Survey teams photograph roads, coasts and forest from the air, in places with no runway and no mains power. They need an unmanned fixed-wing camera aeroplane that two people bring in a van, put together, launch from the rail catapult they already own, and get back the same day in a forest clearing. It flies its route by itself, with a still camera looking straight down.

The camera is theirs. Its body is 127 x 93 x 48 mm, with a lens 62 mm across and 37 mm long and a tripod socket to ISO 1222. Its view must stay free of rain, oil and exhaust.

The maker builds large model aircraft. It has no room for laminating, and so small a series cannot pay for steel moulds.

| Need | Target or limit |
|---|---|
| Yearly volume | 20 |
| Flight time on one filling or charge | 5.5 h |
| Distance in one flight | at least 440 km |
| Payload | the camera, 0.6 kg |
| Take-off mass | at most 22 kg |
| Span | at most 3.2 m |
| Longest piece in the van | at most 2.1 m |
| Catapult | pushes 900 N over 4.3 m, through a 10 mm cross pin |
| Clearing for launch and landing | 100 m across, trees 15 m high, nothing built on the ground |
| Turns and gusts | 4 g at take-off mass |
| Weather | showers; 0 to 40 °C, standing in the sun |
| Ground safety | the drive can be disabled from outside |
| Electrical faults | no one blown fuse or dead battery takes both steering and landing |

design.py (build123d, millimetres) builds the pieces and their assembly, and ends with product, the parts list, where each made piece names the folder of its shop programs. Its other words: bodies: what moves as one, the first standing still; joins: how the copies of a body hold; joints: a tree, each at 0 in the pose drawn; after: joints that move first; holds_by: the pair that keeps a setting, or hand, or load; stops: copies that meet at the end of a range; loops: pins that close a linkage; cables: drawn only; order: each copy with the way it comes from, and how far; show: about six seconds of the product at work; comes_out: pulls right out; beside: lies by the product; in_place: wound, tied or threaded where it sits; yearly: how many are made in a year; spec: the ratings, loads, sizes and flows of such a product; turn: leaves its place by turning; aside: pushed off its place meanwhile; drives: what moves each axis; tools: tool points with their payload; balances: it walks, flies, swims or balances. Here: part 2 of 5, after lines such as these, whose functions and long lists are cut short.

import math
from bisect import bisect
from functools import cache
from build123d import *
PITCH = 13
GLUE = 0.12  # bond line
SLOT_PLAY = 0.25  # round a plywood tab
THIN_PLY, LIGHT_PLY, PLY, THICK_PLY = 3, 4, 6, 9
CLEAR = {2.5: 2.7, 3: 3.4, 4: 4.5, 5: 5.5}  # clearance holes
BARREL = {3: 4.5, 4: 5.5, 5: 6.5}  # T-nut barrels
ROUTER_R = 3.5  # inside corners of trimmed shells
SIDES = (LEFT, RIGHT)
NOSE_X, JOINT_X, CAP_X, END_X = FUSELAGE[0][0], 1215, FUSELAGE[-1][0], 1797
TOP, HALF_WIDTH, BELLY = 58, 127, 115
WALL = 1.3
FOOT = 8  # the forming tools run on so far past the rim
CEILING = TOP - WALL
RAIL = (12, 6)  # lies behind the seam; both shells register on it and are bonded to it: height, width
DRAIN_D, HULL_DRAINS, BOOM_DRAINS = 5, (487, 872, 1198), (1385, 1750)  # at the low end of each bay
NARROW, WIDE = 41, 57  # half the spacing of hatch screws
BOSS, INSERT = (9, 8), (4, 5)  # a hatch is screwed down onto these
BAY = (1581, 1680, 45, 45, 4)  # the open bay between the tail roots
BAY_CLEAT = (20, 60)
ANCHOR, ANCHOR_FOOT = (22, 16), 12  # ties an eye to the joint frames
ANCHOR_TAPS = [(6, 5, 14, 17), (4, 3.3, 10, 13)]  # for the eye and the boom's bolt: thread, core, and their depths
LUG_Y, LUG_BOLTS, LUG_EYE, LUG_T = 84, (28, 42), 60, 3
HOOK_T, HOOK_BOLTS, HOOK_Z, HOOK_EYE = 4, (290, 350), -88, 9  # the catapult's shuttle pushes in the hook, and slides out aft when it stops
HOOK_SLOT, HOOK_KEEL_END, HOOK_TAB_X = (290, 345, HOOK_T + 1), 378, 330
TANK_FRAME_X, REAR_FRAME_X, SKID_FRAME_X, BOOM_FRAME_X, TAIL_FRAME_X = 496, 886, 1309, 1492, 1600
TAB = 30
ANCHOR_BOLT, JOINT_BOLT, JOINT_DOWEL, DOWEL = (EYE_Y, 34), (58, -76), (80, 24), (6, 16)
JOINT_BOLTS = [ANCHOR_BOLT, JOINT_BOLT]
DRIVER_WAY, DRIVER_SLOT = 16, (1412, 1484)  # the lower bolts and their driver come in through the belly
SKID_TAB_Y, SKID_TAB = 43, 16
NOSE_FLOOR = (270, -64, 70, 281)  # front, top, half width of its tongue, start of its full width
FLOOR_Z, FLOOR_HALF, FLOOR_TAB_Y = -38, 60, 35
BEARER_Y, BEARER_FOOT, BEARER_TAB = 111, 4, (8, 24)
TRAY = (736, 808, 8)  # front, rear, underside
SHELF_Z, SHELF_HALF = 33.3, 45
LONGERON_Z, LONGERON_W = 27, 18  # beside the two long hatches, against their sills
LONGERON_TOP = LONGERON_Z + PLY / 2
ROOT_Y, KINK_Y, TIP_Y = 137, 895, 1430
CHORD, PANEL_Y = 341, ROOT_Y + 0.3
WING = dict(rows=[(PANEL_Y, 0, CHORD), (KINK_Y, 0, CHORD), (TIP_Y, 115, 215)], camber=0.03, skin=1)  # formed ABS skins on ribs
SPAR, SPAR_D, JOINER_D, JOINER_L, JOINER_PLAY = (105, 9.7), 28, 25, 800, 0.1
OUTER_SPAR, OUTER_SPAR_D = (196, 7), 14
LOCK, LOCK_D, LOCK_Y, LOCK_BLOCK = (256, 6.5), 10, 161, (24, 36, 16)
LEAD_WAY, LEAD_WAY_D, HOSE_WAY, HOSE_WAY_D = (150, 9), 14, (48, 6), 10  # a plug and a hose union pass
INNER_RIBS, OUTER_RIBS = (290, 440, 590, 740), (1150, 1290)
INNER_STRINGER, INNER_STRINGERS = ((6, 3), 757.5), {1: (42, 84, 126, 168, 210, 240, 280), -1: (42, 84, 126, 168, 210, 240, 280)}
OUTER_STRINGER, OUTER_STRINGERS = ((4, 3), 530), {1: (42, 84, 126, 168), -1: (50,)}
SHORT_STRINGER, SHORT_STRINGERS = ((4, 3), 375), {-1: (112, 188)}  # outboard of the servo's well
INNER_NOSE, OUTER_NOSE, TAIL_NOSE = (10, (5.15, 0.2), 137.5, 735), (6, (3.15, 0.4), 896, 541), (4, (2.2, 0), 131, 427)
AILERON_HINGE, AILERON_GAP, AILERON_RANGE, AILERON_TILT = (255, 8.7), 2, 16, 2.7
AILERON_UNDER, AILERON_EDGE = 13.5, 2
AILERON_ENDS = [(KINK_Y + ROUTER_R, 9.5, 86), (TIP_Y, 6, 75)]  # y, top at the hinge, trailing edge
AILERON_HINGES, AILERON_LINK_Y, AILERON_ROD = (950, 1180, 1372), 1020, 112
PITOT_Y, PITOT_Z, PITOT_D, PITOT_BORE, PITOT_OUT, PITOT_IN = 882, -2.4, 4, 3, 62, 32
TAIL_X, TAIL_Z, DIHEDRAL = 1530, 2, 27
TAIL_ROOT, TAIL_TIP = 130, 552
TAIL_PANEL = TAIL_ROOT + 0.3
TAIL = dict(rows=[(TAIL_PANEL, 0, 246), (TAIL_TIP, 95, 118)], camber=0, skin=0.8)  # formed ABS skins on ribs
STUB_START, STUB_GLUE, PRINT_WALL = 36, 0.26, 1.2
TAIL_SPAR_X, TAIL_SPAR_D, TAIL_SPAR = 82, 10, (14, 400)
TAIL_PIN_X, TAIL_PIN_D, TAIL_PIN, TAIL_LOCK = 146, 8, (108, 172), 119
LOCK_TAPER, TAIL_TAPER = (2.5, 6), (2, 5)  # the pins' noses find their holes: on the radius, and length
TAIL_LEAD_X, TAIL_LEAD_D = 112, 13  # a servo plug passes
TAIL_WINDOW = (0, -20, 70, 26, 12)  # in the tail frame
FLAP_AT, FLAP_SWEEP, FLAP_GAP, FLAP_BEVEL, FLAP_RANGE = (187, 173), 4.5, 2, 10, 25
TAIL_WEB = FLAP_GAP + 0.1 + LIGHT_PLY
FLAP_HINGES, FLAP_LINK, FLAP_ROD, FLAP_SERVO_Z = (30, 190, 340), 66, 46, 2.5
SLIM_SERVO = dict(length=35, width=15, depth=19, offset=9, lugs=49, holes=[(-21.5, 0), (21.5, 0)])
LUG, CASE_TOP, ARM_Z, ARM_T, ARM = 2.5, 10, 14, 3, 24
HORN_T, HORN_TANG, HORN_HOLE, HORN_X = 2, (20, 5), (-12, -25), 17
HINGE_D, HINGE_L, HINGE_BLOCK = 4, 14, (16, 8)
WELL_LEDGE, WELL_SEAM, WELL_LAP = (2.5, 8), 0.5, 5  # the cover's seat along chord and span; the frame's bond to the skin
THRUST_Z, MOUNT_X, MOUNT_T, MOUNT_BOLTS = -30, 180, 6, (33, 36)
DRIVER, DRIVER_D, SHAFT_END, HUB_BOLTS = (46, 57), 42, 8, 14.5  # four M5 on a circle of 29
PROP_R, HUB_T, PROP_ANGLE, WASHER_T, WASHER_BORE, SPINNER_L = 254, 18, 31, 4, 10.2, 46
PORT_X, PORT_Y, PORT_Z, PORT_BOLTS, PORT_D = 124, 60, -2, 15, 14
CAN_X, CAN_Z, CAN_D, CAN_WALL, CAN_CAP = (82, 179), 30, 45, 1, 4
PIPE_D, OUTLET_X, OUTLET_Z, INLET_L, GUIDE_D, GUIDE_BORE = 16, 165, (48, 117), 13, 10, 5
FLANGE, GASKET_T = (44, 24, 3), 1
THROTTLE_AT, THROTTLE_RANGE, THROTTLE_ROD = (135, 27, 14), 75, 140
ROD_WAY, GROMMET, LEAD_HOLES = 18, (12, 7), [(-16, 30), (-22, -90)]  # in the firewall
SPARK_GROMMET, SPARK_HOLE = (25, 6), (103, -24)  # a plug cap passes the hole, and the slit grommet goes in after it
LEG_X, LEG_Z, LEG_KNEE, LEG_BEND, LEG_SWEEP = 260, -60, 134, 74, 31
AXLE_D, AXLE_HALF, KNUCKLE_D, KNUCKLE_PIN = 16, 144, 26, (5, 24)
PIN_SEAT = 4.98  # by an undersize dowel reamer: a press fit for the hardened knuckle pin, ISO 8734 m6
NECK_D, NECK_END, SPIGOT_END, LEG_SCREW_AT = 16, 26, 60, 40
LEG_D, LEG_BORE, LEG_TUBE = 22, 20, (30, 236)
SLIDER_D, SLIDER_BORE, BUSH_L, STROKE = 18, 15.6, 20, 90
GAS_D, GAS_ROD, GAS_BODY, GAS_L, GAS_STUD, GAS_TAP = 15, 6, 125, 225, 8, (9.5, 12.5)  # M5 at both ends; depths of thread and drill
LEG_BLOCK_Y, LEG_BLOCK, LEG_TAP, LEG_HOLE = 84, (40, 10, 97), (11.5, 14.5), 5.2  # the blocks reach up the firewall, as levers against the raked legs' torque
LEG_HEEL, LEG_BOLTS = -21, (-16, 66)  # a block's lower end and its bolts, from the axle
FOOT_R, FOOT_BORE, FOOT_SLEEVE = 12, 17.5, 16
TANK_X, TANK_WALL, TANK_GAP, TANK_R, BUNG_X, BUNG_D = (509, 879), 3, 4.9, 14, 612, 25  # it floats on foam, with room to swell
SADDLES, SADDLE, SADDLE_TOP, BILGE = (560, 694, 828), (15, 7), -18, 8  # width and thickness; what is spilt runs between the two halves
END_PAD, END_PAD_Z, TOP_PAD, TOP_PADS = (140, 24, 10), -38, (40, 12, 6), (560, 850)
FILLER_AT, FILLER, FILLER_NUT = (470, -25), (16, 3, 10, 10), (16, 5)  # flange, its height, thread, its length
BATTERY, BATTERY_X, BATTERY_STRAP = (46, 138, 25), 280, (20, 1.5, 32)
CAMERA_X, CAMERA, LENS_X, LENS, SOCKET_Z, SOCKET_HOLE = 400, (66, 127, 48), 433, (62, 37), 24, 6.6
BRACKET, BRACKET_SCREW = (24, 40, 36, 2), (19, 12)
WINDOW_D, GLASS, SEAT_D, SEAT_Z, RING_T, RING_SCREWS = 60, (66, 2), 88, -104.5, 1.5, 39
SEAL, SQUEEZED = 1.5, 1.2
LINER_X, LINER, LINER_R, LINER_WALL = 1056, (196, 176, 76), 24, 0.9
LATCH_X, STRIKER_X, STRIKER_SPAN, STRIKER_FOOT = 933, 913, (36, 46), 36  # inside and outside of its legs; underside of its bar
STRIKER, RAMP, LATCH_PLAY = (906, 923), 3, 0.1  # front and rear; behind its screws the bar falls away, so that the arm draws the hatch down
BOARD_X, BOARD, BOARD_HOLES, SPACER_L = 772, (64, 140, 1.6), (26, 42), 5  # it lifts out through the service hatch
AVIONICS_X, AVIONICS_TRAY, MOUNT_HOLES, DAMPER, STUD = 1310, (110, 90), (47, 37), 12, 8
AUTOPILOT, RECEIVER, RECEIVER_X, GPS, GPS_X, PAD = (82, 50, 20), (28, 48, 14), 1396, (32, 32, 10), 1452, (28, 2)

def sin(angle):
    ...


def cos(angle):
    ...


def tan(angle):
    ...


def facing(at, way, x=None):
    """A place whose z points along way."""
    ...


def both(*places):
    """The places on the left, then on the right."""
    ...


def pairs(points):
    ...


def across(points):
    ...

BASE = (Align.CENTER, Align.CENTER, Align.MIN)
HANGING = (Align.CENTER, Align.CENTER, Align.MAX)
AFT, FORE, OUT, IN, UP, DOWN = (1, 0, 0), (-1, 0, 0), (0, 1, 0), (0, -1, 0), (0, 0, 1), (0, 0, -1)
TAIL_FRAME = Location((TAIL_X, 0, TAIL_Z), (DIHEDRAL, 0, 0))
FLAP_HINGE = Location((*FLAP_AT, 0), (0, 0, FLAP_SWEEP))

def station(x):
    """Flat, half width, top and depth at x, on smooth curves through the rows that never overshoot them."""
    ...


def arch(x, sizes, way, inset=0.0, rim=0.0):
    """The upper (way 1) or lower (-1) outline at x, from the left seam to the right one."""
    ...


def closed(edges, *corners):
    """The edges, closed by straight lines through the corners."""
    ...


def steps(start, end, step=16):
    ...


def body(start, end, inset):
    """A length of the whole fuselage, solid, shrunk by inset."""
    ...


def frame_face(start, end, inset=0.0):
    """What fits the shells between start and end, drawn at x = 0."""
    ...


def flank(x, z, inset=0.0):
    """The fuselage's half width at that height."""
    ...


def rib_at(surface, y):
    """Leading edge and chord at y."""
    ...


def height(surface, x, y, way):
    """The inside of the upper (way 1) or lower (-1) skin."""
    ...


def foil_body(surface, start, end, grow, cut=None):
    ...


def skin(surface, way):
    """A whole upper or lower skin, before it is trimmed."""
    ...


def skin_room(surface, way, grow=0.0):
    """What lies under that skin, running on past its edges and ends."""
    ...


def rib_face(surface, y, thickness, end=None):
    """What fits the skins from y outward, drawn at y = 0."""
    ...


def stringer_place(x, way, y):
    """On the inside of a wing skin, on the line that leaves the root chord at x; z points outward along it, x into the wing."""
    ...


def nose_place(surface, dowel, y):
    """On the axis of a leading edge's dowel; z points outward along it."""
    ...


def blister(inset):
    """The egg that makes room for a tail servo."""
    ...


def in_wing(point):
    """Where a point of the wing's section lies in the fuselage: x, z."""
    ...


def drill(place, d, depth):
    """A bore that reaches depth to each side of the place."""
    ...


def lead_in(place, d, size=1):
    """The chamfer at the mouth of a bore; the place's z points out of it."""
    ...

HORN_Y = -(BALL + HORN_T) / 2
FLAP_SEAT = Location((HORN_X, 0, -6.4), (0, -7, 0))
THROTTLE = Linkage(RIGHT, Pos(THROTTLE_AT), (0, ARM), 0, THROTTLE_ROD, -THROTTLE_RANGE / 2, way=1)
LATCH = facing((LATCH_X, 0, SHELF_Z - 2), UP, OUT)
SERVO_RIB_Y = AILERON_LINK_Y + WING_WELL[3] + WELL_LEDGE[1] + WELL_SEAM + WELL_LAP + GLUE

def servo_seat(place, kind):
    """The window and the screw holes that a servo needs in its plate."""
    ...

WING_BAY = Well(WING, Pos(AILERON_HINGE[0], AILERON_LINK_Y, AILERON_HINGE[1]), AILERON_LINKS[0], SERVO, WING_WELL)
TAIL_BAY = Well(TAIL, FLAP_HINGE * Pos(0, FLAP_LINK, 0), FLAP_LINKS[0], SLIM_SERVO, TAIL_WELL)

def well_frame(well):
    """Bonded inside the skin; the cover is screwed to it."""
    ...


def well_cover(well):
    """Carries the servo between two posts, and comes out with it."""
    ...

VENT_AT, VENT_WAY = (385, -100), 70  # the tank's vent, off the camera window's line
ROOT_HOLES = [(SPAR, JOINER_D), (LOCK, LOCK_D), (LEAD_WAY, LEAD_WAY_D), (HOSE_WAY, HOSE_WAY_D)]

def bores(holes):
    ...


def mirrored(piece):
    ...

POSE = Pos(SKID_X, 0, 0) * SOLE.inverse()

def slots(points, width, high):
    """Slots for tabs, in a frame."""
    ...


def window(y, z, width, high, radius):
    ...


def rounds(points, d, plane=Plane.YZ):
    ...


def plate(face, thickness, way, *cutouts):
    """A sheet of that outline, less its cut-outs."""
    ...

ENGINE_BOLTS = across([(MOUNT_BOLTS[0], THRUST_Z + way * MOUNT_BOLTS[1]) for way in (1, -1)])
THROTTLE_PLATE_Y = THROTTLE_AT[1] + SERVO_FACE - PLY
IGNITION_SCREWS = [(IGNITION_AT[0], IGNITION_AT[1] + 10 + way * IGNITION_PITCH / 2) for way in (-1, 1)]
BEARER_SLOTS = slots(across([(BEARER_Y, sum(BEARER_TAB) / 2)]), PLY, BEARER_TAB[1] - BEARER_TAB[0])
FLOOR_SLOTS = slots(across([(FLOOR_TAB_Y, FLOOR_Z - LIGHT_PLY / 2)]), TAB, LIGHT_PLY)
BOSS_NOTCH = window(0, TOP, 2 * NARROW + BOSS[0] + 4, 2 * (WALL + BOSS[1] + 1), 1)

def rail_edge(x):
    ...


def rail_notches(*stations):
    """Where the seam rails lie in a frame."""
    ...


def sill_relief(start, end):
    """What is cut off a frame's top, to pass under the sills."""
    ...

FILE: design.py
LEG_POINTS, AXLE_POINTS = across([(LEG_BLOCK_Y, LEG_Z + z) for z in LEG_BOLTS]), across([(LEG_BLOCK_Y, LEG_Z)])


def make_firewall():
    return plate(frame_face(NOSE_X, NOSE_X + THICK_PLY), THICK_PLY, AFT,
                 rounds(ENGINE_BOLTS, BARREL[5]),
                 rounds(across([(LUG_Y, z) for z in LUG_BOLTS]), CLEAR[4]), rounds(LEG_POINTS + AXLE_POINTS, CLEAR[5]),
                 rounds(IGNITION_SCREWS, CLEAR[3]),
                 rounds([(THROTTLE_AT[1], THROTTLE.tip.Z + THROTTLE_AT[2] + 2)], ROD_WAY),
                 rounds(LEAD_HOLES, GROMMET[0]), rounds(across([SPARK_HOLE]), SPARK_GROMMET[0]),
                 slots([(THROTTLE_PLATE_Y + PLY / 2, THROTTLE_AT[2])], PLY + SLOT_PLAY, TAB))


def make_tank_frame():
    """Shut below the tank's top: it keeps petrol out of the nose."""
    ends = (TANK_FRAME_X, TANK_FRAME_X + PLY)
    return plate(frame_face(*ends), PLY, AFT, BEARER_SLOTS, sill_relief(*ends), BOSS_NOTCH, rail_notches(*ends), window(0, 19, 184, 32, 12),
                 slots(across([(FLOOR_TAB_Y, NOSE_FLOOR[1] - LIGHT_PLY / 2)]), TAB, LIGHT_PLY))


def make_rear_frame():
    ends = (REAR_FRAME_X, REAR_FRAME_X + PLY)
    return plate(frame_face(*ends), PLY, AFT, BEARER_SLOTS, sill_relief(*ends), rail_notches(*ends), FLOOR_SLOTS, window(0, -2, 196, 40, 12),
                 window(0, -76, 120, 40, 18), slots(across([(SHELF_HALF - TAB / 2, SHELF_Z - 2 - PLY / 2)]), TAB, PLY))


def make_joint_frame():
    ends = (JOINT_X - PLY, JOINT_X + PLY)
    return plate(frame_face(*ends), PLY, AFT, FLOOR_SLOTS, rail_notches(*ends), window(0, -8, 190, 38, 14), window(0, 30, 80, 22, 10),
                 window(0, -76, 84, 44, 20), rounds(across([(84, -50)]), 26), rounds(across(JOINT_BOLTS), BARREL[4]), rounds(across([JOINT_DOWEL]), DOWEL[0] + 0.2))


def make_skid_frame():
    """Spreads the skid's load into the belly's sides and the floor."""
    ends = (SKID_FRAME_X, SKID_FRAME_X + PLY)
    with BuildPart() as frame:
        add(plate(frame_face(*ends), PLY, AFT, window(0, FLOOR_Z - LIGHT_PLY + TOP, 3 * HALF_WIDTH, 2 * TOP, 1), rounds(across([JOINT_BOLT]), DRIVER_WAY), window(0, -70, 60, 28, 12),
                  rounds([(0, WALL - station(SKID_FRAME_X)[3])], 2 * DRAIN_D)))
        with Locations(*((PLY / 2, y, z) for y, z in across([(SKID_TAB_Y, FLOOR_Z - LIGHT_PLY / 2)]))):
            Box(PLY, SKID_TAB, LIGHT_PLY)
    return frame.part


def make_boom_frame():
    ends = (BOOM_FRAME_X, BOOM_FRAME_X + LIGHT_PLY)
    return plate(frame_face(*ends), LIGHT_PLY, AFT, FLOOR_SLOTS, rail_notches(*ends), window(0, 8, 130, 66, 26))


def make_tail_frame():
    ends = (TAIL_FRAME_X, TAIL_FRAME_X + LIGHT_PLY)
    return plate(frame_face(*ends), LIGHT_PLY, AFT, rail_notches(*ends), window(0, TOP, 2 * BAY[2] - 6, 50, 8), window(*TAIL_WINDOW))


def tabs(x, way, ys, length=PLY, width=TAB):
    """Tabs that stand out from an edge at x."""
    with BuildSketch() as tongues:
        with Locations(*((x + way * length / 2, y) for y in ys)):
            Rectangle(length, width)
    return tongues.sketch


def floor(start, end, far_tab):
    with BuildPart() as plank:
        with BuildSketch():
            with Locations(((start + end) / 2, 0)):
                Rectangle(end - start, 2 * FLOOR_HALF)
            add([tabs(start, -1, (-FLOOR_TAB_Y, FLOOR_TAB_Y)), tabs(end, 1, (-FLOOR_TAB_Y, FLOOR_TAB_Y), far_tab)])
        extrude(amount=-LIGHT_PLY)
    return plank.part


def make_parachute_floor():
    with BuildPart() as plank:
        add(floor(REAR_FRAME_X + PLY, JOINT_X - PLY, PLY))
        with Locations((LINER_X, 0)), GridLocations(90, 0, 3, 1):
            Hole(38)
    return plank.part


DAMPERS = pairs([(AVIONICS_X + way * MOUNT_HOLES[0], MOUNT_HOLES[1]) for way in (-1, 1)])


def make_avionics_floor():
    with BuildPart() as plank:
        add(floor(JOINT_X + PLY, BOOM_FRAME_X, LIGHT_PLY))
        with Locations((AVIONICS_X, 0)):
            Hole(28)
        with Locations(*DAMPERS):
            Hole(CLEAR[3] / 2)
        with BuildSketch():
            with Locations(*pairs([(SKID_FRAME_X + PLY / 2, SKID_TAB_Y)])):
                Rectangle(PLY + SLOT_PLAY, SKID_TAB + SLOT_PLAY)
            with Locations(*pairs([((RECEIVER_X + GPS_X) / 2, 34)])):
                RectangleRounded(104, 32, 10)
        extrude(amount=-LIGHT_PLY, mode=Mode.SUBTRACT)
    return plank.part


def make_avionics_tray():
    with BuildPart() as tray:
        with BuildSketch():
            RectangleRounded(*AVIONICS_TRAY, 8)
            with GridLocations(2 * MOUNT_HOLES[0], 2 * MOUNT_HOLES[1], 2, 2):
                Circle(CLEAR[3] / 2, mode=Mode.SUBTRACT)
        extrude(amount=THIN_PLY)
    return tray.part


BRACKET_SCREWS = pairs([(CAMERA_X - BRACKET_SCREW[0], BRACKET_SCREW[1])])


def make_nose_floor():
    front, top, tongue, shoulder = NOSE_FLOOR
    edge = [(x, flank(x, top - LIGHT_PLY, WALL + GLUE)) for x in steps(shoulder, TANK_FRAME_X, 50)]
    with BuildPart() as plank:
        with BuildSketch():
            with BuildLine():
                Spline(*edge)
                Polyline(edge[0], (shoulder, tongue), (front, tongue), (front, 0))
                Line(edge[-1], (TANK_FRAME_X, 0))
                mirror(about=Plane.XZ)
            make_face()
            add(tabs(TANK_FRAME_X, 1, (-FLOOR_TAB_Y, FLOOR_TAB_Y)))
            with Locations((LENS_X, 0)):
                Circle(SEAT_D / 2 + 1, mode=Mode.SUBTRACT)  # the window's ring passes
            with Locations((BATTERY_X + BATTERY[0], 0)), GridLocations(2 * BATTERY[0] + LIGHT_PLY, 2 * BATTERY_STRAP[2], 2, 2):
                Rectangle(LIGHT_PLY, BATTERY_STRAP[0] + 2, mode=Mode.SUBTRACT)
            with Locations(*BRACKET_SCREWS):
                Circle(BARREL[3] / 2, mode=Mode.SUBTRACT)
            with Locations((VENT_AT[0], VENT_WAY)):
                Circle(6, mode=Mode.SUBTRACT)
            with Locations((HOOK_TAB_X, 0)):
                Rectangle(TAB + SLOT_PLAY, HOOK_T + 2 * LIGHT_PLY + SLOT_PLAY, mode=Mode.SUBTRACT)
        extrude(amount=-LIGHT_PLY)
    return plank.part


def make_hook_keel():
    """One on each side of the launch hook: they take its push into firewall, floor and hull."""
    start, (front, top, _, _) = NOSE_X + THICK_PLY, NOSE_FLOOR
    under, tab = top - LIGHT_PLY, (HOOK_TAB_X - TAB / 2, HOOK_TAB_X + TAB / 2)
    edge = [(x, WALL + 1.5 * GLUE - station(x)[3]) for x in steps(start, HOOK_KEEL_END, 30)]
    with BuildPart() as keel:
        with BuildSketch(Plane.XZ):
            with BuildLine():
                Spline(*edge)
                Polyline(edge[-1], (HOOK_KEEL_END, under), (tab[1], under), (tab[1], top), (tab[0], top), (tab[0], under), (front, under), (front, under - 2), (start, under - 2), edge[0])
            make_face()
            with Locations(*((x, HOOK_Z) for x in HOOK_BOLTS)):
                Circle(CLEAR[5] / 2, mode=Mode.SUBTRACT)
        extrude(amount=LIGHT_PLY / 2, both=True)
    return keel.part


def make_wing_bearer():
    """Carries the wing's tubes, and holds the tank down."""
    start, end, shoulder = TANK_FRAME_X + PLY, REAR_FRAME_X, 30
    crown = [in_wing((x, height(WING, x, ROOT_Y + 1, 1) - 0.5)) for x in range(20, 281, 20)]
    with BuildPart() as bearer:
        with BuildSketch(Plane.XZ):
            with BuildLine():
                Spline(*crown)
                Polyline(crown[-1], (crown[-1][0] + 20, shoulder), (end, shoulder), (end, BEARER_TAB[1]), (end + PLY, BEARER_TAB[1]), (end + PLY, BEARER_TAB[0]),
                         (end, BEARER_TAB[0]), (end, BEARER_FOOT), (start, BEARER_FOOT), (start, BEARER_TAB[0]),
                         (start - PLY, BEARER_TAB[0]), (start - PLY, BEARER_TAB[1]), (start, BEARER_TAB[1]), (start, shoulder), (crown[0][0] - 10, shoulder), crown[0])
            make_face()
            for at, d in ((SPAR, SPAR_D + 0.1), (LOCK, LOCK_D + 0.1), *ROOT_HOLES[2:]):
                with Locations(in_wing(at)):
                    Circle(d / 2, mode=Mode.SUBTRACT)
            with Locations((BOARD_X, TRAY[2] + LIGHT_PLY / 2)):
                Rectangle(TAB + SLOT_PLAY, LIGHT_PLY + SLOT_PLAY, mode=Mode.SUBTRACT)
        extrude(amount=PLY / 2, both=True)
    return bearer.part


def rail(start, end, outer, width, high):
    """A strip that follows the shell's inside, whose half width is outer(x)."""
    edge = [(x, outer(x)) for x in steps(start + GLUE, end - GLUE, 30)]
    inner = [(x, y - width) for x, y in edge]
    with BuildPart() as strip:
        with BuildSketch():
            with BuildLine():
                Spline(*edge)
                Spline(*inner)
                Line(edge[0], inner[0])
                Line(edge[-1], inner[-1])
            make_face()
        extrude(amount=high / 2, both=True)
    return strip.part


def longeron(start, end):
    """Bonded along the deck's shoulder; it takes the thrust that the shell cannot bear beside a hatch."""
    return rail(start, end, lambda x: flank(x, LONGERON_TOP, WALL + GLUE), LONGERON_W, PLY)


def make_nose_longeron():
    return longeron(NOSE_X + THICK_PLY, TANK_FRAME_X)


def make_rear_longeron():
    return longeron(REAR_FRAME_X + PLY, JOINT_X - PLY)


def make_seam_rail():
    return rail(NOSE_X + THICK_PLY, JOINT_X, rail_edge, RAIL[1], RAIL[0])


def make_boom_rail():
    return rail(JOINT_X, CAP_X - 10, rail_edge, RAIL[1], RAIL[0])


def make_board_tray():
    with BuildPart() as tray:
        with BuildSketch():
            Rectangle(TRAY[1] - TRAY[0], 2 * BEARER_Y - PLY)
            Rectangle(TAB, 2 * BEARER_Y + PLY)
            RectangleRounded(36, 150, 10, mode=Mode.SUBTRACT)
            with GridLocations(2 * BOARD_HOLES[0], 2 * BOARD_HOLES[1], 2, 2):
                Circle(BARREL[3] / 2, mode=Mode.SUBTRACT)
        extrude(amount=LIGHT_PLY)
    return tray.part


def make_latch_shelf():
    start = REAR_FRAME_X + PLY
    with BuildPart() as shelf:
        with BuildSketch():
            Polygon((start, -SHELF_HALF), (LATCH_X + 16, -SHELF_HALF), (LATCH_X + 16, SHELF_HALF), (start, SHELF_HALF), align=None)
            add(tabs(start, -1, (TAB / 2 - SHELF_HALF, SHELF_HALF - TAB / 2)))
        extrude(amount=-PLY)
        add(servo_seat(Pos(0, 0, -LATCH.position.Z) * LATCH, SLIM_SERVO), mode=Mode.SUBTRACT)
    return shelf.part


def make_throttle_plate():
    start, end = NOSE_X + THICK_PLY, THROTTLE_AT[0] + THROTTLE_ROD + 42
    with BuildPart() as mount:
        with BuildSketch(Plane.XZ):
            Polygon((NOSE_X, -TAB / 2), (start, -TAB / 2), (start, -24), (end, -16), (end, 16), (start, 24), (start, TAB / 2), (NOSE_X, TAB / 2), align=None)
        extrude(amount=-PLY)
        add(servo_seat(Pos(0, -THROTTLE_PLATE_Y, -THROTTLE_AT[2]) * THROTTLE.servo(), SLIM_SERVO), mode=Mode.SUBTRACT)
    return mount.part


def cleat(start, end, half, holes, thickness=PLY):
    with BuildPart() as block:
        with BuildSketch():
            with Locations(((start + end) / 2, 0)):
                RectangleRounded(end - start, 2 * half, 4)
            for points, d in holes:
                with Locations(*points):
                    Circle(d / 2, mode=Mode.SUBTRACT)
        extrude(amount=-thickness)
    return block.part


ANCHOR_TOP = CEILING - GLUE
ANCHOR_H = ANCHOR_TOP - ANCHOR_FOOT
ANCHOR_HOLES = [Location(), facing((ANCHOR[0] / 2, 0, ANCHOR_BOLT[1] - ANCHOR_TOP), AFT)]


def make_anchor_block():
    with BuildPart() as block:
        Box(*ANCHOR, ANCHOR_H, align=HANGING)
        for place, (d, core, tapped, drilled) in zip(ANCHOR_HOLES, ANCHOR_TAPS):
            with Locations(place):
                Hole(d / 2, tapped)
                Hole(core / 2, drilled)
    return block.part


def make_bay_cleat():
    return cleat(-BAY_CLEAT[0] / 2, BAY_CLEAT[0] / 2, BAY_CLEAT[1] / 2, [([(0, 0)], BARREL[3])])


def make_bridle_lug():
    with BuildPart() as lug:
        with BuildSketch(Plane.YZ):
            with Locations((0, (LUG_BOLTS[0] + LUG_EYE) / 2)):
                SlotCenterToCenter(LUG_EYE - LUG_BOLTS[0], 14, rotation=90)
            with Locations(*((0, z) for z in LUG_BOLTS)):
                Circle(CLEAR[4] / 2, mode=Mode.SUBTRACT)
            with Locations((0, LUG_EYE)):
                Circle(3.5, mode=Mode.SUBTRACT)
        extrude(amount=-LUG_T)
    return lug.part


# ---------------------------------------------------------------- Wing

NOTCH_X = AILERON_HINGE[0] - AILERON_GAP
WING_NOTCH = [(CHORD + 20, KINK_Y), (NOTCH_X, KINK_Y), (NOTCH_X, TIP_Y + 20), (CHORD + 20, TIP_Y + 20)]
WING_OPENING = WING_BAY.plan(WELL_SEAM)
LOCK_HOLE = [(Pos(LOCK[0], LOCK_Y, height(WING, LOCK[0], LOCK_Y, 1)), 9)]
PITOT_NOTCH = Pos(1, PITOT_Y) * RectangleRounded(20, PITOT_D + 0.6, 2.1)


def notch(corners):
    """A cut-out at a skin's edge, with the cutter's radius in its corners."""
    with BuildSketch() as plan:
        Polygon(*corners, align=None)
        fillet(plan.vertices(), ROUTER_R)
    return plan.sketch


def make_wing_top():
    with BuildPart() as top:
        add(skin(WING, 1))
        extrude(notch(WING_NOTCH), 50, both=True, mode=Mode.SUBTRACT)
        add(bores(LOCK_HOLE), mode=Mode.SUBTRACT)
    return top.part


def make_wing_bottom():
    with BuildPart() as bottom:
        add(skin(WING, -1))
        extrude(notch(WING_NOTCH), 50, both=True, mode=Mode.SUBTRACT)
        extrude(WING_OPENING, 50, both=True, mode=Mode.SUBTRACT)
    return bottom.part


def make_left_wing_top():
    return mirrored(make_wing_top())


def make_left_wing_bottom():
    with BuildPart() as bottom:
        add(mirrored(make_wing_bottom()))
        extrude(PITOT_NOTCH.mirror(Plane.XZ), 50, both=True, mode=Mode.SUBTRACT)
    return bottom.part


def stringer(sizes):
    """A stringer, lying against x = 0."""
    (depth, width), length = sizes
    with BuildPart() as strip:
        with BuildSketch():
            Rectangle(depth, width, align=(Align.MIN, Align.CENTER))
        extrude(amount=length)
    return strip.part


def make_stringer():
    return stringer(INNER_STRINGER)


def make_outer_stringer():
    return stringer(OUTER_STRINGER)


def make_short_stringer():
    return stringer(SHORT_STRINGER)


def make_nose_dowel():
    return tube(INNER_NOSE[0], 0, INNER_NOSE[3])


def make_outer_nose_dowel():
    return tube(OUTER_NOSE[0], 0, OUTER_NOSE[3])


def make_tail_nose_dowel():
    return tube(TAIL_NOSE[0], 0, TAIL_NOSE[3])


def rib(surface, y, thickness, holes, end=None, dowel=None, stringers=()):
    """A rib, from y = 0 outward by half its thickness each way; holes: centre and diameter. It has a seat for the nose's dowel, and notches for the stringers."""
    middle = y + thickness / 2
    skew = lambda place: thickness * Plane(place).z_dir.X
    with BuildPart() as web:
        extrude(rib_face(surface, y, thickness, end), thickness / 2, both=True)
        add([drill(facing((x, 0, z), OUT), d, thickness) for (x, z), d in holes], mode=Mode.SUBTRACT)
        if dowel:
            seat = nose_place(surface, dowel, middle)
            with Locations(facing((seat.position.X, 0, seat.position.Z), OUT, AFT)):
                Cylinder((dowel[0] + SLOT_PLAY + skew(seat)) / 2, 2 * thickness, mode=Mode.SUBTRACT)
            split(bisect_by=Plane.YZ.offset(seat.position.X + dowel[0] / 4), keep=Keep.TOP)
        for ((depth, width), _), lines in stringers:
            for place in (stringer_place(x, way, middle) for way in lines for x in lines[way]):
                with Locations(facing((place.position.X, 0, place.position.Z), OUT, Plane(place).x_dir)):
                    Box(2 * (depth + GLUE), width + SLOT_PLAY + skew(place), 2 * thickness, mode=Mode.SUBTRACT)
    return web.part


WING_TUBES = [(SPAR, SPAR_D + 0.1), (OUTER_SPAR, OUTER_SPAR_D + 0.1), (LEAD_WAY, LEAD_WAY_D), (HOSE_WAY, HOSE_WAY_D)]
INNER_CUTS = dict(dowel=INNER_NOSE, stringers=[(INNER_STRINGER, INNER_STRINGERS)])
OUTER_CUTS = dict(dowel=OUTER_NOSE, stringers=[(OUTER_STRINGER, OUTER_STRINGERS), (SHORT_STRINGER, SHORT_STRINGERS)])


def make_end_rib():
    return rib(WING, KINK_Y - PLY, PLY, [*WING_TUBES, (LOCK, LOCK_D + 0.3)], **INNER_CUTS)


def make_wing_rib():
    return rib(WING, INNER_RIBS[0], THIN_PLY, WING_TUBES, **INNER_CUTS)


def make_servo_rib():
    return rib(WING, SERVO_RIB_Y, THIN_PLY, [WING_TUBES[1]], NOTCH_X - PLY, **OUTER_CUTS)


def make_wing_servo_frame():
    return well_frame(WING_BAY)


def make_left_wing_servo_frame():
    return mirrored(make_wing_servo_frame())


def make_wing_servo_cover():
    return well_cover(WING_BAY)


def make_left_wing_servo_cover():
    return mirrored(make_wing_servo_cover())


def make_middle_rib():
    return rib(WING, OUTER_RIBS[0], THIN_PLY, [WING_TUBES[1]], NOTCH_X - PLY, **OUTER_CUTS)


def make_outer_rib():
    return rib(WING, OUTER_RIBS[1], THIN_PLY, [WING_TUBES[1]], NOTCH_X - PLY, **OUTER_CUTS)


def make_tip_rib():
    return rib(WING, TIP_Y - THIN_PLY, THIN_PLY, [], NOTCH_X - PLY)


def rear_spar(surface, hinge, gap, thickness, start, end, hinges, z):
    """The web ahead of a control surface, drawn in the frame of its hinge."""
    def edge(way):
        points = [(hinge * Pos(-gap, y, 0)).position for y in steps(start, end, (end - start) / 4)]
        return [(y, height(surface, p.X, p.Y, way) - z - way * 0.1) for y, p in zip(steps(start, end, (end - start) / 4), points)]
    top, bottom = edge(1), edge(-1)
    with BuildPart() as spar:
        with BuildSketch(Plane.YZ.offset(-gap)):
            with BuildLine():
                Spline(*top)
                Spline(*bottom)
                Line(top[0], bottom[0])
                Line(top[-1], bottom[-1])
            make_face()
            with Locations(*((y, 0) for y in hinges)):
                Circle(HINGE_D / 2 + 0.05, mode=Mode.SUBTRACT)
        extrude(amount=-thickness)
    return spar.part


def make_hinge_block():  # lengthens a hinge's bond ahead of its spar
    with BuildPart() as block:
        with BuildSketch(Plane.YZ):
            RectangleRounded(*HINGE_BLOCK, 1)
            Circle(HINGE_D / 2 + 0.05, mode=Mode.SUBTRACT)
        extrude(amount=-PLY)
    return block.part


def make_aileron_spar():
    return rear_spar(WING, Pos(AILERON_HINGE[0], 0, 0), AILERON_GAP + 0.1, PLY, KINK_Y, TIP_Y, AILERON_HINGES, AILERON_HINGE[1])


def make_left_aileron_spar():
    return mirrored(make_aileron_spar())


def make_aileron():
    with BuildPart() as aileron:
        for y, top, tail in AILERON_ENDS:
            with BuildSketch(Plane.XZ.offset(-y)):
                Polygon((AILERON_GAP, -AILERON_UNDER), (tail, -AILERON_UNDER), (tail, AILERON_EDGE - AILERON_UNDER), (AILERON_GAP, top), align=None)
        loft(ruled=True)
        with BuildSketch(Plane.XY.offset(-AILERON_UNDER)):
            with Locations((HORN_X, AILERON_LINK_Y + HORN_Y)):
                SlotCenterToCenter(HORN_TANG[0], HORN_T + 0.2)
        extrude(amount=HORN_TANG[1], mode=Mode.SUBTRACT)
        add([drill(facing((AILERON_GAP, y, 0), AFT), HINGE_D + 0.1, HINGE_L + 1) for y in AILERON_HINGES], mode=Mode.SUBTRACT)
    return aileron.part


def make_left_aileron():
    return mirrored(make_aileron())


def make_horn():
    (length, depth), (x, z) = HORN_TANG, HORN_HOLE
    with BuildPart() as horn:
        with BuildSketch(Plane.XZ):
            Polygon((-length / 2, depth), (-length / 2, -2), (x - 4, z), (x + 3.5, z - 2), (length / 2, -2), (length / 2, depth), align=None)
            with Locations(HORN_HOLE):
                Circle(4.5)
                Circle(1.6, mode=Mode.SUBTRACT)
        extrude(amount=HORN_T / 2, both=True)
    return horn.part


def tube(d, bore, length):
    with BuildPart() as pipe:
        with BuildSketch():
            Circle(d / 2)
            if bore:
                Circle(bore / 2, mode=Mode.SUBTRACT)
        extrude(amount=length)
    return pipe.part


def make_spar_plug():  # stops the joiner
    return tube(JOINER_D, 0, PLY)


LOCK_HALF, LOCK_BORE = LOCK_Y + 12, LOCK_D + 0.2


def make_lock_pin():
    radius, (less, long) = LOCK_D / 2, LOCK_TAPER
    with BuildPart() as pin:
        with BuildSketch():
            Polygon((0, -LOCK_HALF), (radius - less, -LOCK_HALF), (radius, long - LOCK_HALF), (radius, LOCK_HALF - long), (radius - less, LOCK_HALF), (0, LOCK_HALF), align=None)
        revolve(axis=Axis.Y)
        with Locations((0, -LOCK_Y, 0), (0, LOCK_Y, 0)):
            Hole(2)
    return pin.part


def make_lock_block():
    with BuildPart() as block:
        Box(*LOCK_BLOCK)
        Cylinder(LOCK_BORE / 2, LOCK_BLOCK[1], rotation=(90, 0, 0), mode=Mode.SUBTRACT)
        Hole(CLEAR[4] / 2)
    return block.part


def make_pitot_tube():
    return tube(PITOT_D, PITOT_BORE, PITOT_OUT + PITOT_IN)


def make_pitot_block():  # holds the tube off the rib
    with BuildPart() as block:
        with BuildSketch(Plane.YZ):
            RectangleRounded(2 * (KINK_Y - PLY - PITOT_Y - GLUE), 10, 1)
            Circle(PITOT_D / 2 + 0.05, mode=Mode.SUBTRACT)
        extrude(amount=PLY)
    return block.part


# ---------------------------------------------------------------- Tail

def on_flap(x, y):
    at = (FLAP_HINGE * Pos(x, y, 0)).position
    return at.X, at.Y


def trailing(y):
    return sum(rib_at(TAIL, y))


FLAP_START = FLAP_AT[1]
TAIL_NOTCH = [(trailing(FLAP_START) + 20, FLAP_START), (FLAP_AT[0] - FLAP_GAP / cos(FLAP_SWEEP), FLAP_START), on_flap(-FLAP_GAP, 420), (trailing(FLAP_START) + 20, on_flap(-FLAP_GAP, 420)[1])]
TAIL_OPENING = TAIL_BAY.plan(WELL_SEAM)
FLAP_RIB_Y, TAIL_RIB_Y = FLAP_START - THIN_PLY, TAIL_SPAR[1] - THIN_PLY


@cache
def tail_top_room():
    return skin_room(TAIL, 1) + (blister(TAIL["skin"]) - Pos(0, 0, -100) * Solid.make_box(300, 300, 100))


def make_tail_top():
    with BuildPart() as top:
        add(skin(TAIL, 1))
        add(blister(0) - skin_room(TAIL, 1, TAIL["skin"] / 2) - Pos(0, 0, -100) * Solid.make_box(300, 300, 100))
        add(blister(TAIL["skin"]), mode=Mode.SUBTRACT)
        extrude(notch(TAIL_NOTCH), 50, both=True, mode=Mode.SUBTRACT)
    return top.part


def make_tail_bottom():
    with BuildPart() as bottom:
        add(skin(TAIL, -1))
        extrude(notch(TAIL_NOTCH), 50, both=True, mode=Mode.SUBTRACT)
        extrude(TAIL_OPENING, 50, both=True, mode=Mode.SUBTRACT)
    return bottom.part


def make_left_tail_top():
    return mirrored(make_tail_top())


def make_left_tail_bottom():
    return mirrored(make_tail_bottom())


TAIL_TUBES = [((TAIL_SPAR_X, 0), TAIL_SPAR_D + 0.1), ((TAIL_PIN_X, 0), TAIL_PIN_D + 0.1), ((TAIL_LEAD_X, 0), TAIL_LEAD_D)]


def web_front(y):
    """Where a rib that ends at y meets the flap's spar."""
    return FLAP_AT[0] - TAIL_WEB / cos(FLAP_SWEEP) - (y - FLAP_AT[1]) * tan(FLAP_SWEEP)


def make_tail_root_rib():
    return rib(TAIL, TAIL_PANEL, THIN_PLY, [*TAIL_TUBES, ((48, 0), 14)], dowel=TAIL_NOSE)


def make_tail_flap_rib():
    return rib(TAIL, FLAP_RIB_Y, THIN_PLY, [*TAIL_TUBES, ((52, 0), 14)], dowel=TAIL_NOSE)


def make_tail_outer_rib():
    return rib(TAIL, TAIL_RIB_Y, THIN_PLY, [TAIL_TUBES[0], ((118, 0), 10)], web_front(TAIL_RIB_Y + THIN_PLY), TAIL_NOSE)

def make_tail_tip_rib():
    return rib(TAIL, TAIL_TIP - THIN_PLY, THIN_PLY, [], web_front(TAIL_TIP))


def make_flap_spar():
    return rear_spar(TAIL, FLAP_HINGE, FLAP_GAP + 0.1, LIGHT_PLY, 0.5, TAIL_TIP - FLAP_START + 1, FLAP_HINGES, 0)


def make_tail_servo_frame():
    return well_frame(TAIL_BAY)


def make_left_tail_servo_frame():
    return mirrored(make_tail_servo_frame())


def make_tail_servo_cover():
    return well_cover(TAIL_BAY)


def make_left_tail_servo_cover():
    return mirrored(make_tail_servo_cover())


def make_tail_flap():
    start = FLAP_START + 2

    def hollow(span):
        x0, x1 = FLAP_GAP + 2.5, 44
        half = [height(TAIL, *on_flap(x, span), 1) + TAIL["skin"] - 1 for x in (x0, x1)]
        return FLAP_HINGE * Wire.make_polygon([(x0, span, -half[0]), (x1, span, -half[1]), (x1, span, half[1]), (x0, span, half[0])])

    with BuildPart() as flap:
        add(foil_body(TAIL, start, TAIL_TIP, TAIL["skin"]))
        for way in (1, -1):
            split(bisect_by=Plane(FLAP_HINGE * facing((FLAP_GAP, 0, 0), (cos(FLAP_BEVEL), 0, way * sin(FLAP_BEVEL)))), keep=Keep.TOP)
        solid = sorted([*FLAP_HINGES, FLAP_LINK + HORN_Y])
        for a, b in zip([-1, *solid], [*solid, TAIL_TIP - FLAP_START - 1]):  # cells, each with two holes for the powder
            add(Solid.make_loft([hollow(a + 4), hollow(b - 4)], ruled=True), mode=Mode.SUBTRACT)
            add([drill(FLAP_HINGE * facing((FLAP_GAP, y, 0), AFT), 5, 4) for y in (a + 9, b - 9)], mode=Mode.SUBTRACT)
        add([drill(FLAP_HINGE * facing((FLAP_GAP, y, 0), AFT), HINGE_D + 0.2, HINGE_L + 1) for y in FLAP_HINGES], mode=Mode.SUBTRACT)
        with Locations(FLAP_HINGE * Pos(0, FLAP_LINK + HORN_Y, 0) * FLAP_SEAT):
            Box(HORN_TANG[0] + 0.3, HORN_T + 0.3, 2 * HORN_TANG[1], mode=Mode.SUBTRACT)
    return flap.part


def make_left_tail_flap():
    return mirrored(make_tail_flap())


LOCK_SEAT = 9.5


def make_tail_stub():
    boom = lambda grow: TAIL_FRAME.inverse() * body(TAIL_X - 50, CAP_X + 10, -grow)
    with BuildPart() as stub:
        add(foil_body(TAIL, STUB_START, TAIL_ROOT, TAIL["skin"]))
        add(foil_body(TAIL, STUB_START + 1, TAIL_ROOT + 1, TAIL["skin"] - PRINT_WALL, 0.92) - boom(STUB_GLUE + PRINT_WALL), mode=Mode.SUBTRACT)
        for x, d in ((TAIL_SPAR_X, TAIL_SPAR_D + 4), (TAIL_PIN_X, TAIL_PIN_D + 4)):  # sockets
            add(drill(facing((x, (STUB_START + TAIL_ROOT) / 2, 0), OUT), d, (TAIL_ROOT - STUB_START) / 2))
        add(drill(Pos(TAIL_PIN_X, TAIL_LOCK, 0), 11, height(TAIL, TAIL_PIN_X + 5, TAIL_LOCK, 1) + 0.3))
        add(boom(STUB_GLUE), mode=Mode.SUBTRACT)
        add([drill(facing((TAIL_SPAR_X, TAIL_ROOT, 0), OUT), TAIL_SPAR_D + 0.3, 90), drill(facing((TAIL_LEAD_X, TAIL_ROOT, 0), OUT), TAIL_LEAD_D, 90),
             drill(facing((TAIL_PIN_X, TAIL_ROOT, 0), OUT), TAIL_PIN_D + 0.3, TAIL_ROOT - TAIL_PIN[0] + 2),
             drill(Pos(TAIL_PIN_X, TAIL_LOCK, 2), CLEAR[3], 9), drill(Pos(TAIL_PIN_X, TAIL_LOCK, LOCK_SEAT + 5), 7, 5)], mode=Mode.SUBTRACT)
        add([lead_in(facing((x, TAIL_ROOT, 0), OUT), d + 0.3) for x, d in ((TAIL_SPAR_X, TAIL_SPAR_D), (TAIL_PIN_X, TAIL_PIN_D))], mode=Mode.SUBTRACT)
    return stub.part


def make_left_tail_stub():
    return mirrored(make_tail_stub())


def make_tail_pin():
    radius, (less, long), (nose, end) = TAIL_PIN_D / 2, TAIL_TAPER, TAIL_PIN
    with BuildPart() as pin:
        with BuildSketch():
            Polygon((0, nose), (radius - less, nose), (radius, nose + long), (radius, end), (0, end), align=None)
        revolve(axis=Axis.Y)
        with Locations((0, TAIL_LOCK, 0)):
            Hole(1.5)
    return pin.part


def make_tail_cradle():
    """Holds the two tail spars at their angle."""
    start, reach = TAIL_FRAME_X + LIGHT_PLY, 66
    sockets = both(TAIL_FRAME * facing((TAIL_SPAR_X, 0, 0), OUT))
    with BuildPart() as cradle:
        with BuildSketch(Plane.YZ.offset(start)):
            for side in SIDES:
                with Locations(Location((0, TAIL_Z, 0), (0, 0, 90 - side * (90 - DIHEDRAL))) * Pos(reach / 2 - 4, 0)):
                    Rectangle(reach + 8, TAIL_SPAR_D + 5)
        extrude(amount=TAIL_X + TAIL_SPAR_X + TAIL_SPAR_D / 2 + 2.5 - start)
        add([drill(socket * Pos(0, 0, TAIL_SPAR[0] + 39), TAIL_SPAR_D + 0.3, 40) for socket in sockets], mode=Mode.SUBTRACT)
        add([lead_in(socket * Pos(0, 0, reach), TAIL_SPAR_D + 0.3) for socket in sockets], mode=Mode.SUBTRACT)
    return cradle.part


# ---------------------------------------------------------------- Engine mounting, silencers and legs

STANDOFF_L, STANDOFF_D, STANDOFF_FOOT = NOSE_X - MOUNT_X, 12, (18, 4, 12)  # the foot's diameter, height, and where its cone ends


def make_standoff():
    foot, high, cone = STANDOFF_FOOT
    with BuildPart() as post:
        with BuildSketch(Plane.XZ):
            Polygon((CLEAR[5] / 2, 0), (foot / 2, 0), (foot / 2, high), (STANDOFF_D / 2, cone), (STANDOFF_D / 2, STANDOFF_L), (CLEAR[5] / 2, STANDOFF_L), align=None)
        revolve(axis=Axis.Z)
    return post.part


def make_propeller_washer():
    with BuildPart() as washer:
        Cylinder(DRIVER_D / 2, WASHER_T, align=(Align.CENTER, Align.CENTER, Align.MIN))
        Hole(WASHER_BORE / 2)
        with PolarLocations(HUB_BOLTS, 4):
            Hole(CLEAR[5] / 2)
    return washer.part


SPINNER_R, SPINNER_RIM, SPINNER_TIP, SPINNER_BORE, SPINNER_POINT, SPINNER_THREAD, TOMMY = 17, 18, 3, 26, 2.55, 20, (35, 5)
SPINNER_NECK, SPINNER_SET = (8.5, 9), (13.5, 12)  # it stands clear of the hub bolts; height and length of its set screw


def make_spinner():
    with BuildPart() as nut:
        with BuildSketch(Plane.XZ):
            with BuildLine():
                Polyline((SPINNER_TIP, SPINNER_L), (0, SPINNER_L), (0, SPINNER_BORE + SPINNER_POINT), (4.25, SPINNER_BORE), (4.25, SPINNER_THREAD), (5, SPINNER_THREAD), (5, 0),
                         (SPINNER_NECK[0], 0), SPINNER_NECK, (SPINNER_R, SPINNER_NECK[1]), (SPINNER_R, SPINNER_RIM))
                TangentArc((SPINNER_R, SPINNER_RIM), (SPINNER_TIP, SPINNER_L), tangent=(0, 1))
            make_face()
        revolve(axis=Axis.Z)
        add(drill(facing((0, 0, TOMMY[0]), AFT), TOMMY[1], SPINNER_R), mode=Mode.SUBTRACT)  # for a tommy bar
        with Locations(facing((SPINNER_R, 0, SPINNER_SET[0]), AFT)):
            Hole(2, SPINNER_R)
    return nut.part


CAN_L, GUIDE_Z = CAN_X[1] - CAN_X[0], (PORT_Z + GASKET_T + FLANGE[2], CAN_Z + CAN_D / 2 + 1.5)
CAN_HOLES = [(OUTLET_X, 1, PIPE_D + 0.1), (PORT_X, -1, PIPE_D + 0.1), *((PORT_X + way * PORT_BOLTS, up, GUIDE_D + 0.1) for way in (-1, 1) for up in (-1, 1))]


def make_silencer_can():
    with BuildPart() as can:
        with BuildSketch(Plane.YZ):
            Circle(CAN_D / 2)
            Circle(CAN_D / 2 - CAN_WALL, mode=Mode.SUBTRACT)
        extrude(amount=CAN_L)
        add([drill(Pos(x - CAN_X[0], 0, up * CAN_D / 2), d, 8) for x, up, d in CAN_HOLES], mode=Mode.SUBTRACT)
    return can.part


CAP_SPIGOT, CAP_HOLLOW, CAP_CHAMFERS = (CAN_D - 2 * CAN_WALL - 0.1, 3), (40, 2.5), (2, 3)


def make_silencer_cap():
    inner, outer = CAP_CHAMFERS
    with BuildPart() as cap:
        with BuildSketch(Plane.XZ):
            Polygon((0, CAP_HOLLOW[1]), (CAP_HOLLOW[0] / 2 - inner, CAP_HOLLOW[1]), (CAP_HOLLOW[0] / 2, CAP_HOLLOW[1] - inner), (CAP_HOLLOW[0] / 2, -CAP_SPIGOT[1]), (CAP_SPIGOT[0] / 2, -CAP_SPIGOT[1]),
                    (CAP_SPIGOT[0] / 2, 0), (CAN_D / 2, 0), (CAN_D / 2, CAN_CAP - outer), (CAN_D / 2 - outer, CAN_CAP), (0, CAN_CAP), align=None)
        revolve(axis=Axis.Z)
    return cap.part


def make_outlet_pipe():
    return tube(PIPE_D, PORT_D, OUTLET_Z[1] - OUTLET_Z[0])


def make_inlet_pipe():
    return tube(PIPE_D, PORT_D, INLET_L)


def make_guide_tube():
    return tube(GUIDE_D, GUIDE_BORE, GUIDE_Z[1] - GUIDE_Z[0])


def port_plate(thickness, port):
    with BuildPart() as flange:
        with BuildSketch():
            RectangleRounded(*FLANGE[:2], 8)
            Circle(port / 2, mode=Mode.SUBTRACT)
            with GridLocations(2 * PORT_BOLTS, 0, 2, 1):
                Circle(CLEAR[4] / 2, mode=Mode.SUBTRACT)
        extrude(amount=thickness)
    return flange.part


def make_silencer_flange():
    return port_plate(FLANGE[2], PIPE_D + 0.1)


def make_exhaust_gasket():
    return port_plate(GASKET_T, PORT_D)


LEG_TOWARD = Vector(sin(LEG_SWEEP), 0, -cos(LEG_SWEEP))
LEG_WAY = Vector(OUT) * cos(LEG_BEND) + LEG_TOWARD * sin(LEG_BEND)
LEG_CORNER = Vector(LEG_X, LEG_KNEE, LEG_Z)
LEG_L = round(((POSE * Pos(LEG_CORNER)).position.Z - FOOT_R) / (LEG_WAY.X * sin(PITCH) - LEG_WAY.Z * cos(PITCH)), 1)  # from the knuckle to the foot's centre
PIN_WAY = Vector(cos(LEG_SWEEP), 0, sin(LEG_SWEEP))
LEG = facing(LEG_CORNER, LEG_WAY, PIN_WAY)
AXLE_WAY = LEG.inverse() * facing(LEG_CORNER, OUT)  # the axle, as the knuckle sees it
SLIDER_TOP, PLUG_TOP = SPIGOT_END + STROKE, SPIGOT_END + GAS_L
NECK_START, SPIGOT_D, PLUG_D = math.sqrt(KNUCKLE_D ** 2 - NECK_D ** 2) / 2, LEG_BORE - 0.1, SLIDER_BORE - 0.1
AXLE_SEAT, AXLE_BACK = AXLE_D + 0.05, LEG_X - NOSE_X - THICK_PLY


def make_leg_axle():
    with BuildPart() as axle:
        Cylinder(AXLE_D / 2, 2 * AXLE_HALF, rotation=(90, 0, 0))
        for side in SIDES:
            add([drill(facing((0, side * LEG_BLOCK_Y, 0), AFT), LEG_HOLE, AXLE_D), drill(facing((0, side * LEG_KNEE, 0), PIN_WAY), PIN_SEAT, AXLE_D)], mode=Mode.SUBTRACT)
    return axle.part


def make_leg_knuckle():
    with BuildPart() as knuckle:
        with BuildSketch(Plane.XZ):
            with BuildLine():
                ThreePointArc((0, -KNUCKLE_D / 2), (KNUCKLE_D / 2, 0), (NECK_D / 2, NECK_START))
                Polyline((NECK_D / 2, NECK_START), (NECK_D / 2, NECK_END), (SPIGOT_D / 2, LEG_TUBE[0]), (SPIGOT_D / 2, SPIGOT_END), (0, SPIGOT_END), (0, -KNUCKLE_D / 2))
            make_face()
        revolve(axis=Axis.Z)
        add([drill(AXLE_WAY, AXLE_SEAT, KNUCKLE_D), drill(facing((0, 0, 0), AFT), PIN_SEAT, KNUCKLE_D), drill(facing((0, 0, LEG_SCREW_AT), AFT), 4, LEG_D)], mode=Mode.SUBTRACT)
        with Locations((0, 0, SPIGOT_END)):
            Hole(2.5, GAS_TAP[0])
            Hole(2.1, GAS_TAP[1])
    return knuckle.part


def make_leg():
    with BuildPart() as leg:
        with Locations((0, 0, LEG_TUBE[0])):
            add(tube(LEG_D, LEG_BORE, LEG_TUBE[1] - LEG_TUBE[0]))
        add(drill(facing((LEG_D / 2, 0, LEG_SCREW_AT), AFT), CLEAR[4], 3), mode=Mode.SUBTRACT)
    return leg.part


def make_leg_slider():
    return tube(SLIDER_D, SLIDER_BORE, LEG_L - SLIDER_TOP)


def make_leg_plug():  # between the gas spring and the foot
    with BuildPart() as plug:
        Cylinder(PLUG_D / 2, LEG_L - PLUG_TOP, align=HANGING)
        Hole(2.5, GAS_TAP[0])
        Hole(2.1, GAS_TAP[1])
    return plug.part


def make_leg_block():
    with BuildPart() as block:
        with Locations((0, 0, LEG_HEEL)):
            Box(*LEG_BLOCK, align=(Align.MIN, Align.CENTER, Align.MIN))
        add(drill(facing((AXLE_BACK, 0, 0), OUT), AXLE_SEAT, LEG_BLOCK[1]), mode=Mode.SUBTRACT)
        with Locations(facing((0, 0, 0), FORE)):
            CounterBoreHole(2.5, LEG_HOLE / 2, AXLE_BACK)  # tapped M5 behind the axle
        with Locations(*(facing((0, 0, z), FORE) for z in LEG_BOLTS)):
            Hole(2.5, LEG_TAP[0])
            Hole(2.1, LEG_TAP[1])
    return block.part


# ---------------------------------------------------------------- Tank, camera and parachute, all

def tank_body(inset):
    with BuildPart() as vessel:
        with BuildSketch(Plane.YZ.offset(TANK_X[0] + inset)) as section:
            add(Plane.YZ.to_local_coords(Face(closed(arch(0, station(TANK_X[0]), -1, WALL + TANK_GAP + inset, inset)))))
            fillet(section.vertices(), TANK_R - inset)
        extrude(amount=TANK_X[1] - TANK_X[0] - 2 * inset)
        fillet([edge for face in vessel.faces().filter_by(Axis.X) for edge in face.edges()], TANK_R - 6 - inset)
    return vessel.part


def make_tank_saddle():
    with BuildPart() as saddle:
        extrude(frame_face(SADDLES[0], SADDLES[-1]), SADDLE[0] / 2, both=True)
        extrude(frame_face(SADDLES[0], SADDLES[-1], SADDLE[1]), SADDLE[0] / 2, both=True, mode=Mode.SUBTRACT)
        split(bisect_by=Plane.XY.offset(SADDLE_TOP), keep=Keep.BOTTOM)
        split(bisect_by=Plane(facing((0, BILGE, 0), OUT)), keep=Keep.TOP)
    return saddle.part


def make_tank_end_pad():
    return make_box(END_PAD)


def make_tank_top_pad():
    return make_box(TOP_PAD)


def make_tank():
    with BuildPart() as tank:
        add(tank_body(0))
        add(tank_body(TANK_WALL), mode=Mode.SUBTRACT)
        add(drill(Pos(BUNG_X, 0, 0), BUNG_D, 8), mode=Mode.SUBTRACT)
    return tank.part


def make_window_seat():
    with BuildPart() as seat:
        with Locations((LENS_X, 0, SEAT_Z)):
            Cylinder(SEAT_D / 2, 14, align=(Align.CENTER, Align.CENTER, Align.MAX))
            CounterBoreHole(WINDOW_D / 2, GLASS[0] / 2 + 0.25, GLASS[1] + 2 * SQUEEZED, depth=14)
            with PolarLocations(RING_SCREWS, 3):
                Hole(0.9, 5.5)
        add(body(LENS_X - 60, LENS_X + 60, WALL + GLUE), mode=Mode.INTERSECT)
    return seat.part


def make_window_gasket():
    return tube(GLASS[0], WINDOW_D, SEAL)


def make_window_ring():
    with BuildPart() as clamp:
        with BuildSketch():
            Circle(SEAT_D / 2)
            Circle(WINDOW_D / 2, mode=Mode.SUBTRACT)
            with PolarLocations(RING_SCREWS, 3):
                Circle(1.2, mode=Mode.SUBTRACT)
        extrude(amount=RING_T)
    return clamp.part


def bent(points, thickness, width):
    """A strip bent along the points of its middle line, with an inner radius of one thickness."""
    with BuildPart() as strip:
        with BuildLine(Plane.XZ) as line:
            FilletPolyline(*points, radius=1.5 * thickness)
        with BuildSketch(Plane(origin=line.line @ 0, z_dir=line.line % 0, x_dir=OUT)):
            Rectangle(width, thickness)
        sweep(path=line.line)
    return strip.part


def make_camera_bracket():
    foot, width, high, sheet = BRACKET
    with BuildPart() as bracket:
        add(bent([(-foot, sheet / 2), (-sheet / 2, sheet / 2), (-sheet / 2, high)], sheet, width))
        add([drill(facing((0, 0, SOCKET_Z), AFT), SOCKET_HOLE, 5), *(drill(Pos(x - CAMERA_X, y, 0), CLEAR[3], 5) for x, y in BRACKET_SCREWS)], mode=Mode.SUBTRACT)
    return bracket.part


def tub(inset, extra=0.0):
    length, width, high = LINER
    with BuildPart() as shape:
        with BuildSketch(Plane.XY.offset(inset)):
            RectangleRounded(length - 2 * high * tan(5) - 2 * inset, width - 2 * high * tan(5) - 2 * inset, LINER_R - inset)
        extrude(amount=high + extra - inset, taper=-5)
        fillet(shape.edges().group_by(Axis.Z)[0], 12 - inset)
    return shape.part


LINER_DRAIN = [(Pos(LINER[0] / 3, 0, 0), DRAIN_D)]


def make_parachute_liner():
    with BuildPart() as liner:
        add(tub(0))
        add([tub(LINER_WALL, FOOT), *bores(LINER_DRAIN)], mode=Mode.SUBTRACT)
    return liner.part


def make_striker():
    """A stirrup under the hatch; the latch's arm rides up its ramp."""
    (front, rear), (inner, outer), land = STRIKER, STRIKER_SPAN, LATCH.position.Z + ARM_Z - LATCH_PLAY
    with BuildPart() as striker:
        with BuildSketch(Plane.XZ):
            Polygon((front, STRIKER_FOOT), (rear, STRIKER_FOOT), (rear, land - RAMP), (STRIKER_X, land), (front, land), align=None)
        extrude(amount=inner, both=True)
        with Locations(*(((front + rear) / 2, side * (inner + outer) / 2, STRIKER_FOOT) for side in SIDES)):
            Box(rear - front, outer - inner, CEILING - STRIKER_FOOT, align=BASE)
        with Locations(*((x, y, CEILING) for x, y in pairs([(STRIKER_X, NARROW)]))):
            Hole(INSERT[0] / 2, BOSS[1])
    return striker.part


def make_power_board():
    with BuildPart() as board:
        with BuildSketch():
            Rectangle(*BOARD[:2])
            with GridLocations(2 * BOARD_HOLES[0], 2 * BOARD_HOLES[1], 2, 2):
                Circle(1.6, mode=Mode.SUBTRACT)
        extrude(amount=BOARD[2])
    return board.part


def make_pad():
    with BuildPart() as pad:
        with BuildSketch():
            RectangleRounded(PAD[0], PAD[0], 2)
        extrude(amount=PAD[1])
    return pad.part


# ---------------------------------------------------------------- Bought parts

CAP_HEADS = {2.5: (4.5, 2), 3: (5.5, 2.5), 4: (7, 3), 5: (8.5, 4), 6.35: (9.5, 4.8)}  # head, key
BUTTON_HEADS = {2.5: (4.7, 1.3, 1.5), 3: (5.7, 1.65, 2), 4: (7.6, 2.2, 2.5)}  # head, height, key
NUTS = {2.5: (5, 2), 3: (5.5, 2.4), 4: (7, 3.2), 5: (8, 4.7), 10: FILLER_NUT}  # across flats, height
LOCK_NUTS = {2.5: 2.75, 3: 4, 4: 5, 5: 6.2}  # height with the nylon insert
T_NUTS, SHORT_BARREL = {3: (10, 5), 4: (13, 5), 5: (16, 8)}, 3.5  # flange, barrel's length
WIDE_WASHER, LARGE_WASHER = (12, 4.3, 1), (15, 5.3, 1.2)


def make_cap_screw(d, length):
    head, key = CAP_HEADS[d]
    with BuildPart() as screw:
        Cylinder(d / 2, length, align=HANGING)
        Cylinder(head / 2, d, align=BASE)
        with BuildSketch(Plane.XY.offset(d)):
            RegularPolygon(key / 2, 6, major_radius=False)
        extrude(amount=-0.55 * d, mode=Mode.SUBTRACT)
    return screw.part


def make_button_screw(d, length):
    head, high, key = BUTTON_HEADS[d]
    with BuildPart() as screw:
        Cylinder(d / 2, length, align=HANGING)
        Cone(head / 2, 0.3 * head, high, align=BASE)
        with BuildSketch(Plane.XY.offset(high)):
            RegularPolygon(key / 2, 6, major_radius=False)
        extrude(amount=-0.7 * high, mode=Mode.SUBTRACT)
    return screw.part


def make_insert():
    with BuildPart() as insert:
        Cylinder(INSERT[0] / 2, INSERT[1], align=HANGING)
        Hole(1.5)
    return insert.part


def make_tapping_screw(d, length):
    with BuildPart() as screw:
        Cylinder(d / 2, length, align=HANGING)
        Cylinder(0.95 * d, 0.75 * d, align=BASE)
    return screw.part


def make_nut(d):
    flats, high = NUTS[d]
    with BuildPart() as nut:
        with BuildSketch():
            RegularPolygon(flats / 2, 6, major_radius=False)
            Circle(d / 2, mode=Mode.SUBTRACT)
        extrude(amount=high)
    return nut.part


def make_lock_nut(d):
    with BuildPart() as nut:
        add(make_nut(d))
        Cylinder(0.44 * NUTS[d][0], LOCK_NUTS[d], align=BASE)
        Hole(d / 2)
    return nut.part


def make_t_nut(d, short=False):
    """The prongs that bite into the wood are left out."""
    flange, length = T_NUTS[d]
    with BuildPart() as nut:
        Cylinder(BARREL[d] / 2, SHORT_BARREL if short else length, align=HANGING)
        Cylinder(flange / 2, 1, align=BASE)
        Hole(d / 2)
    return nut.part


def make_rod(length):
    with BuildPart() as rod:
        Cylinder(1.5, length, align=HANGING)
    return rod.part
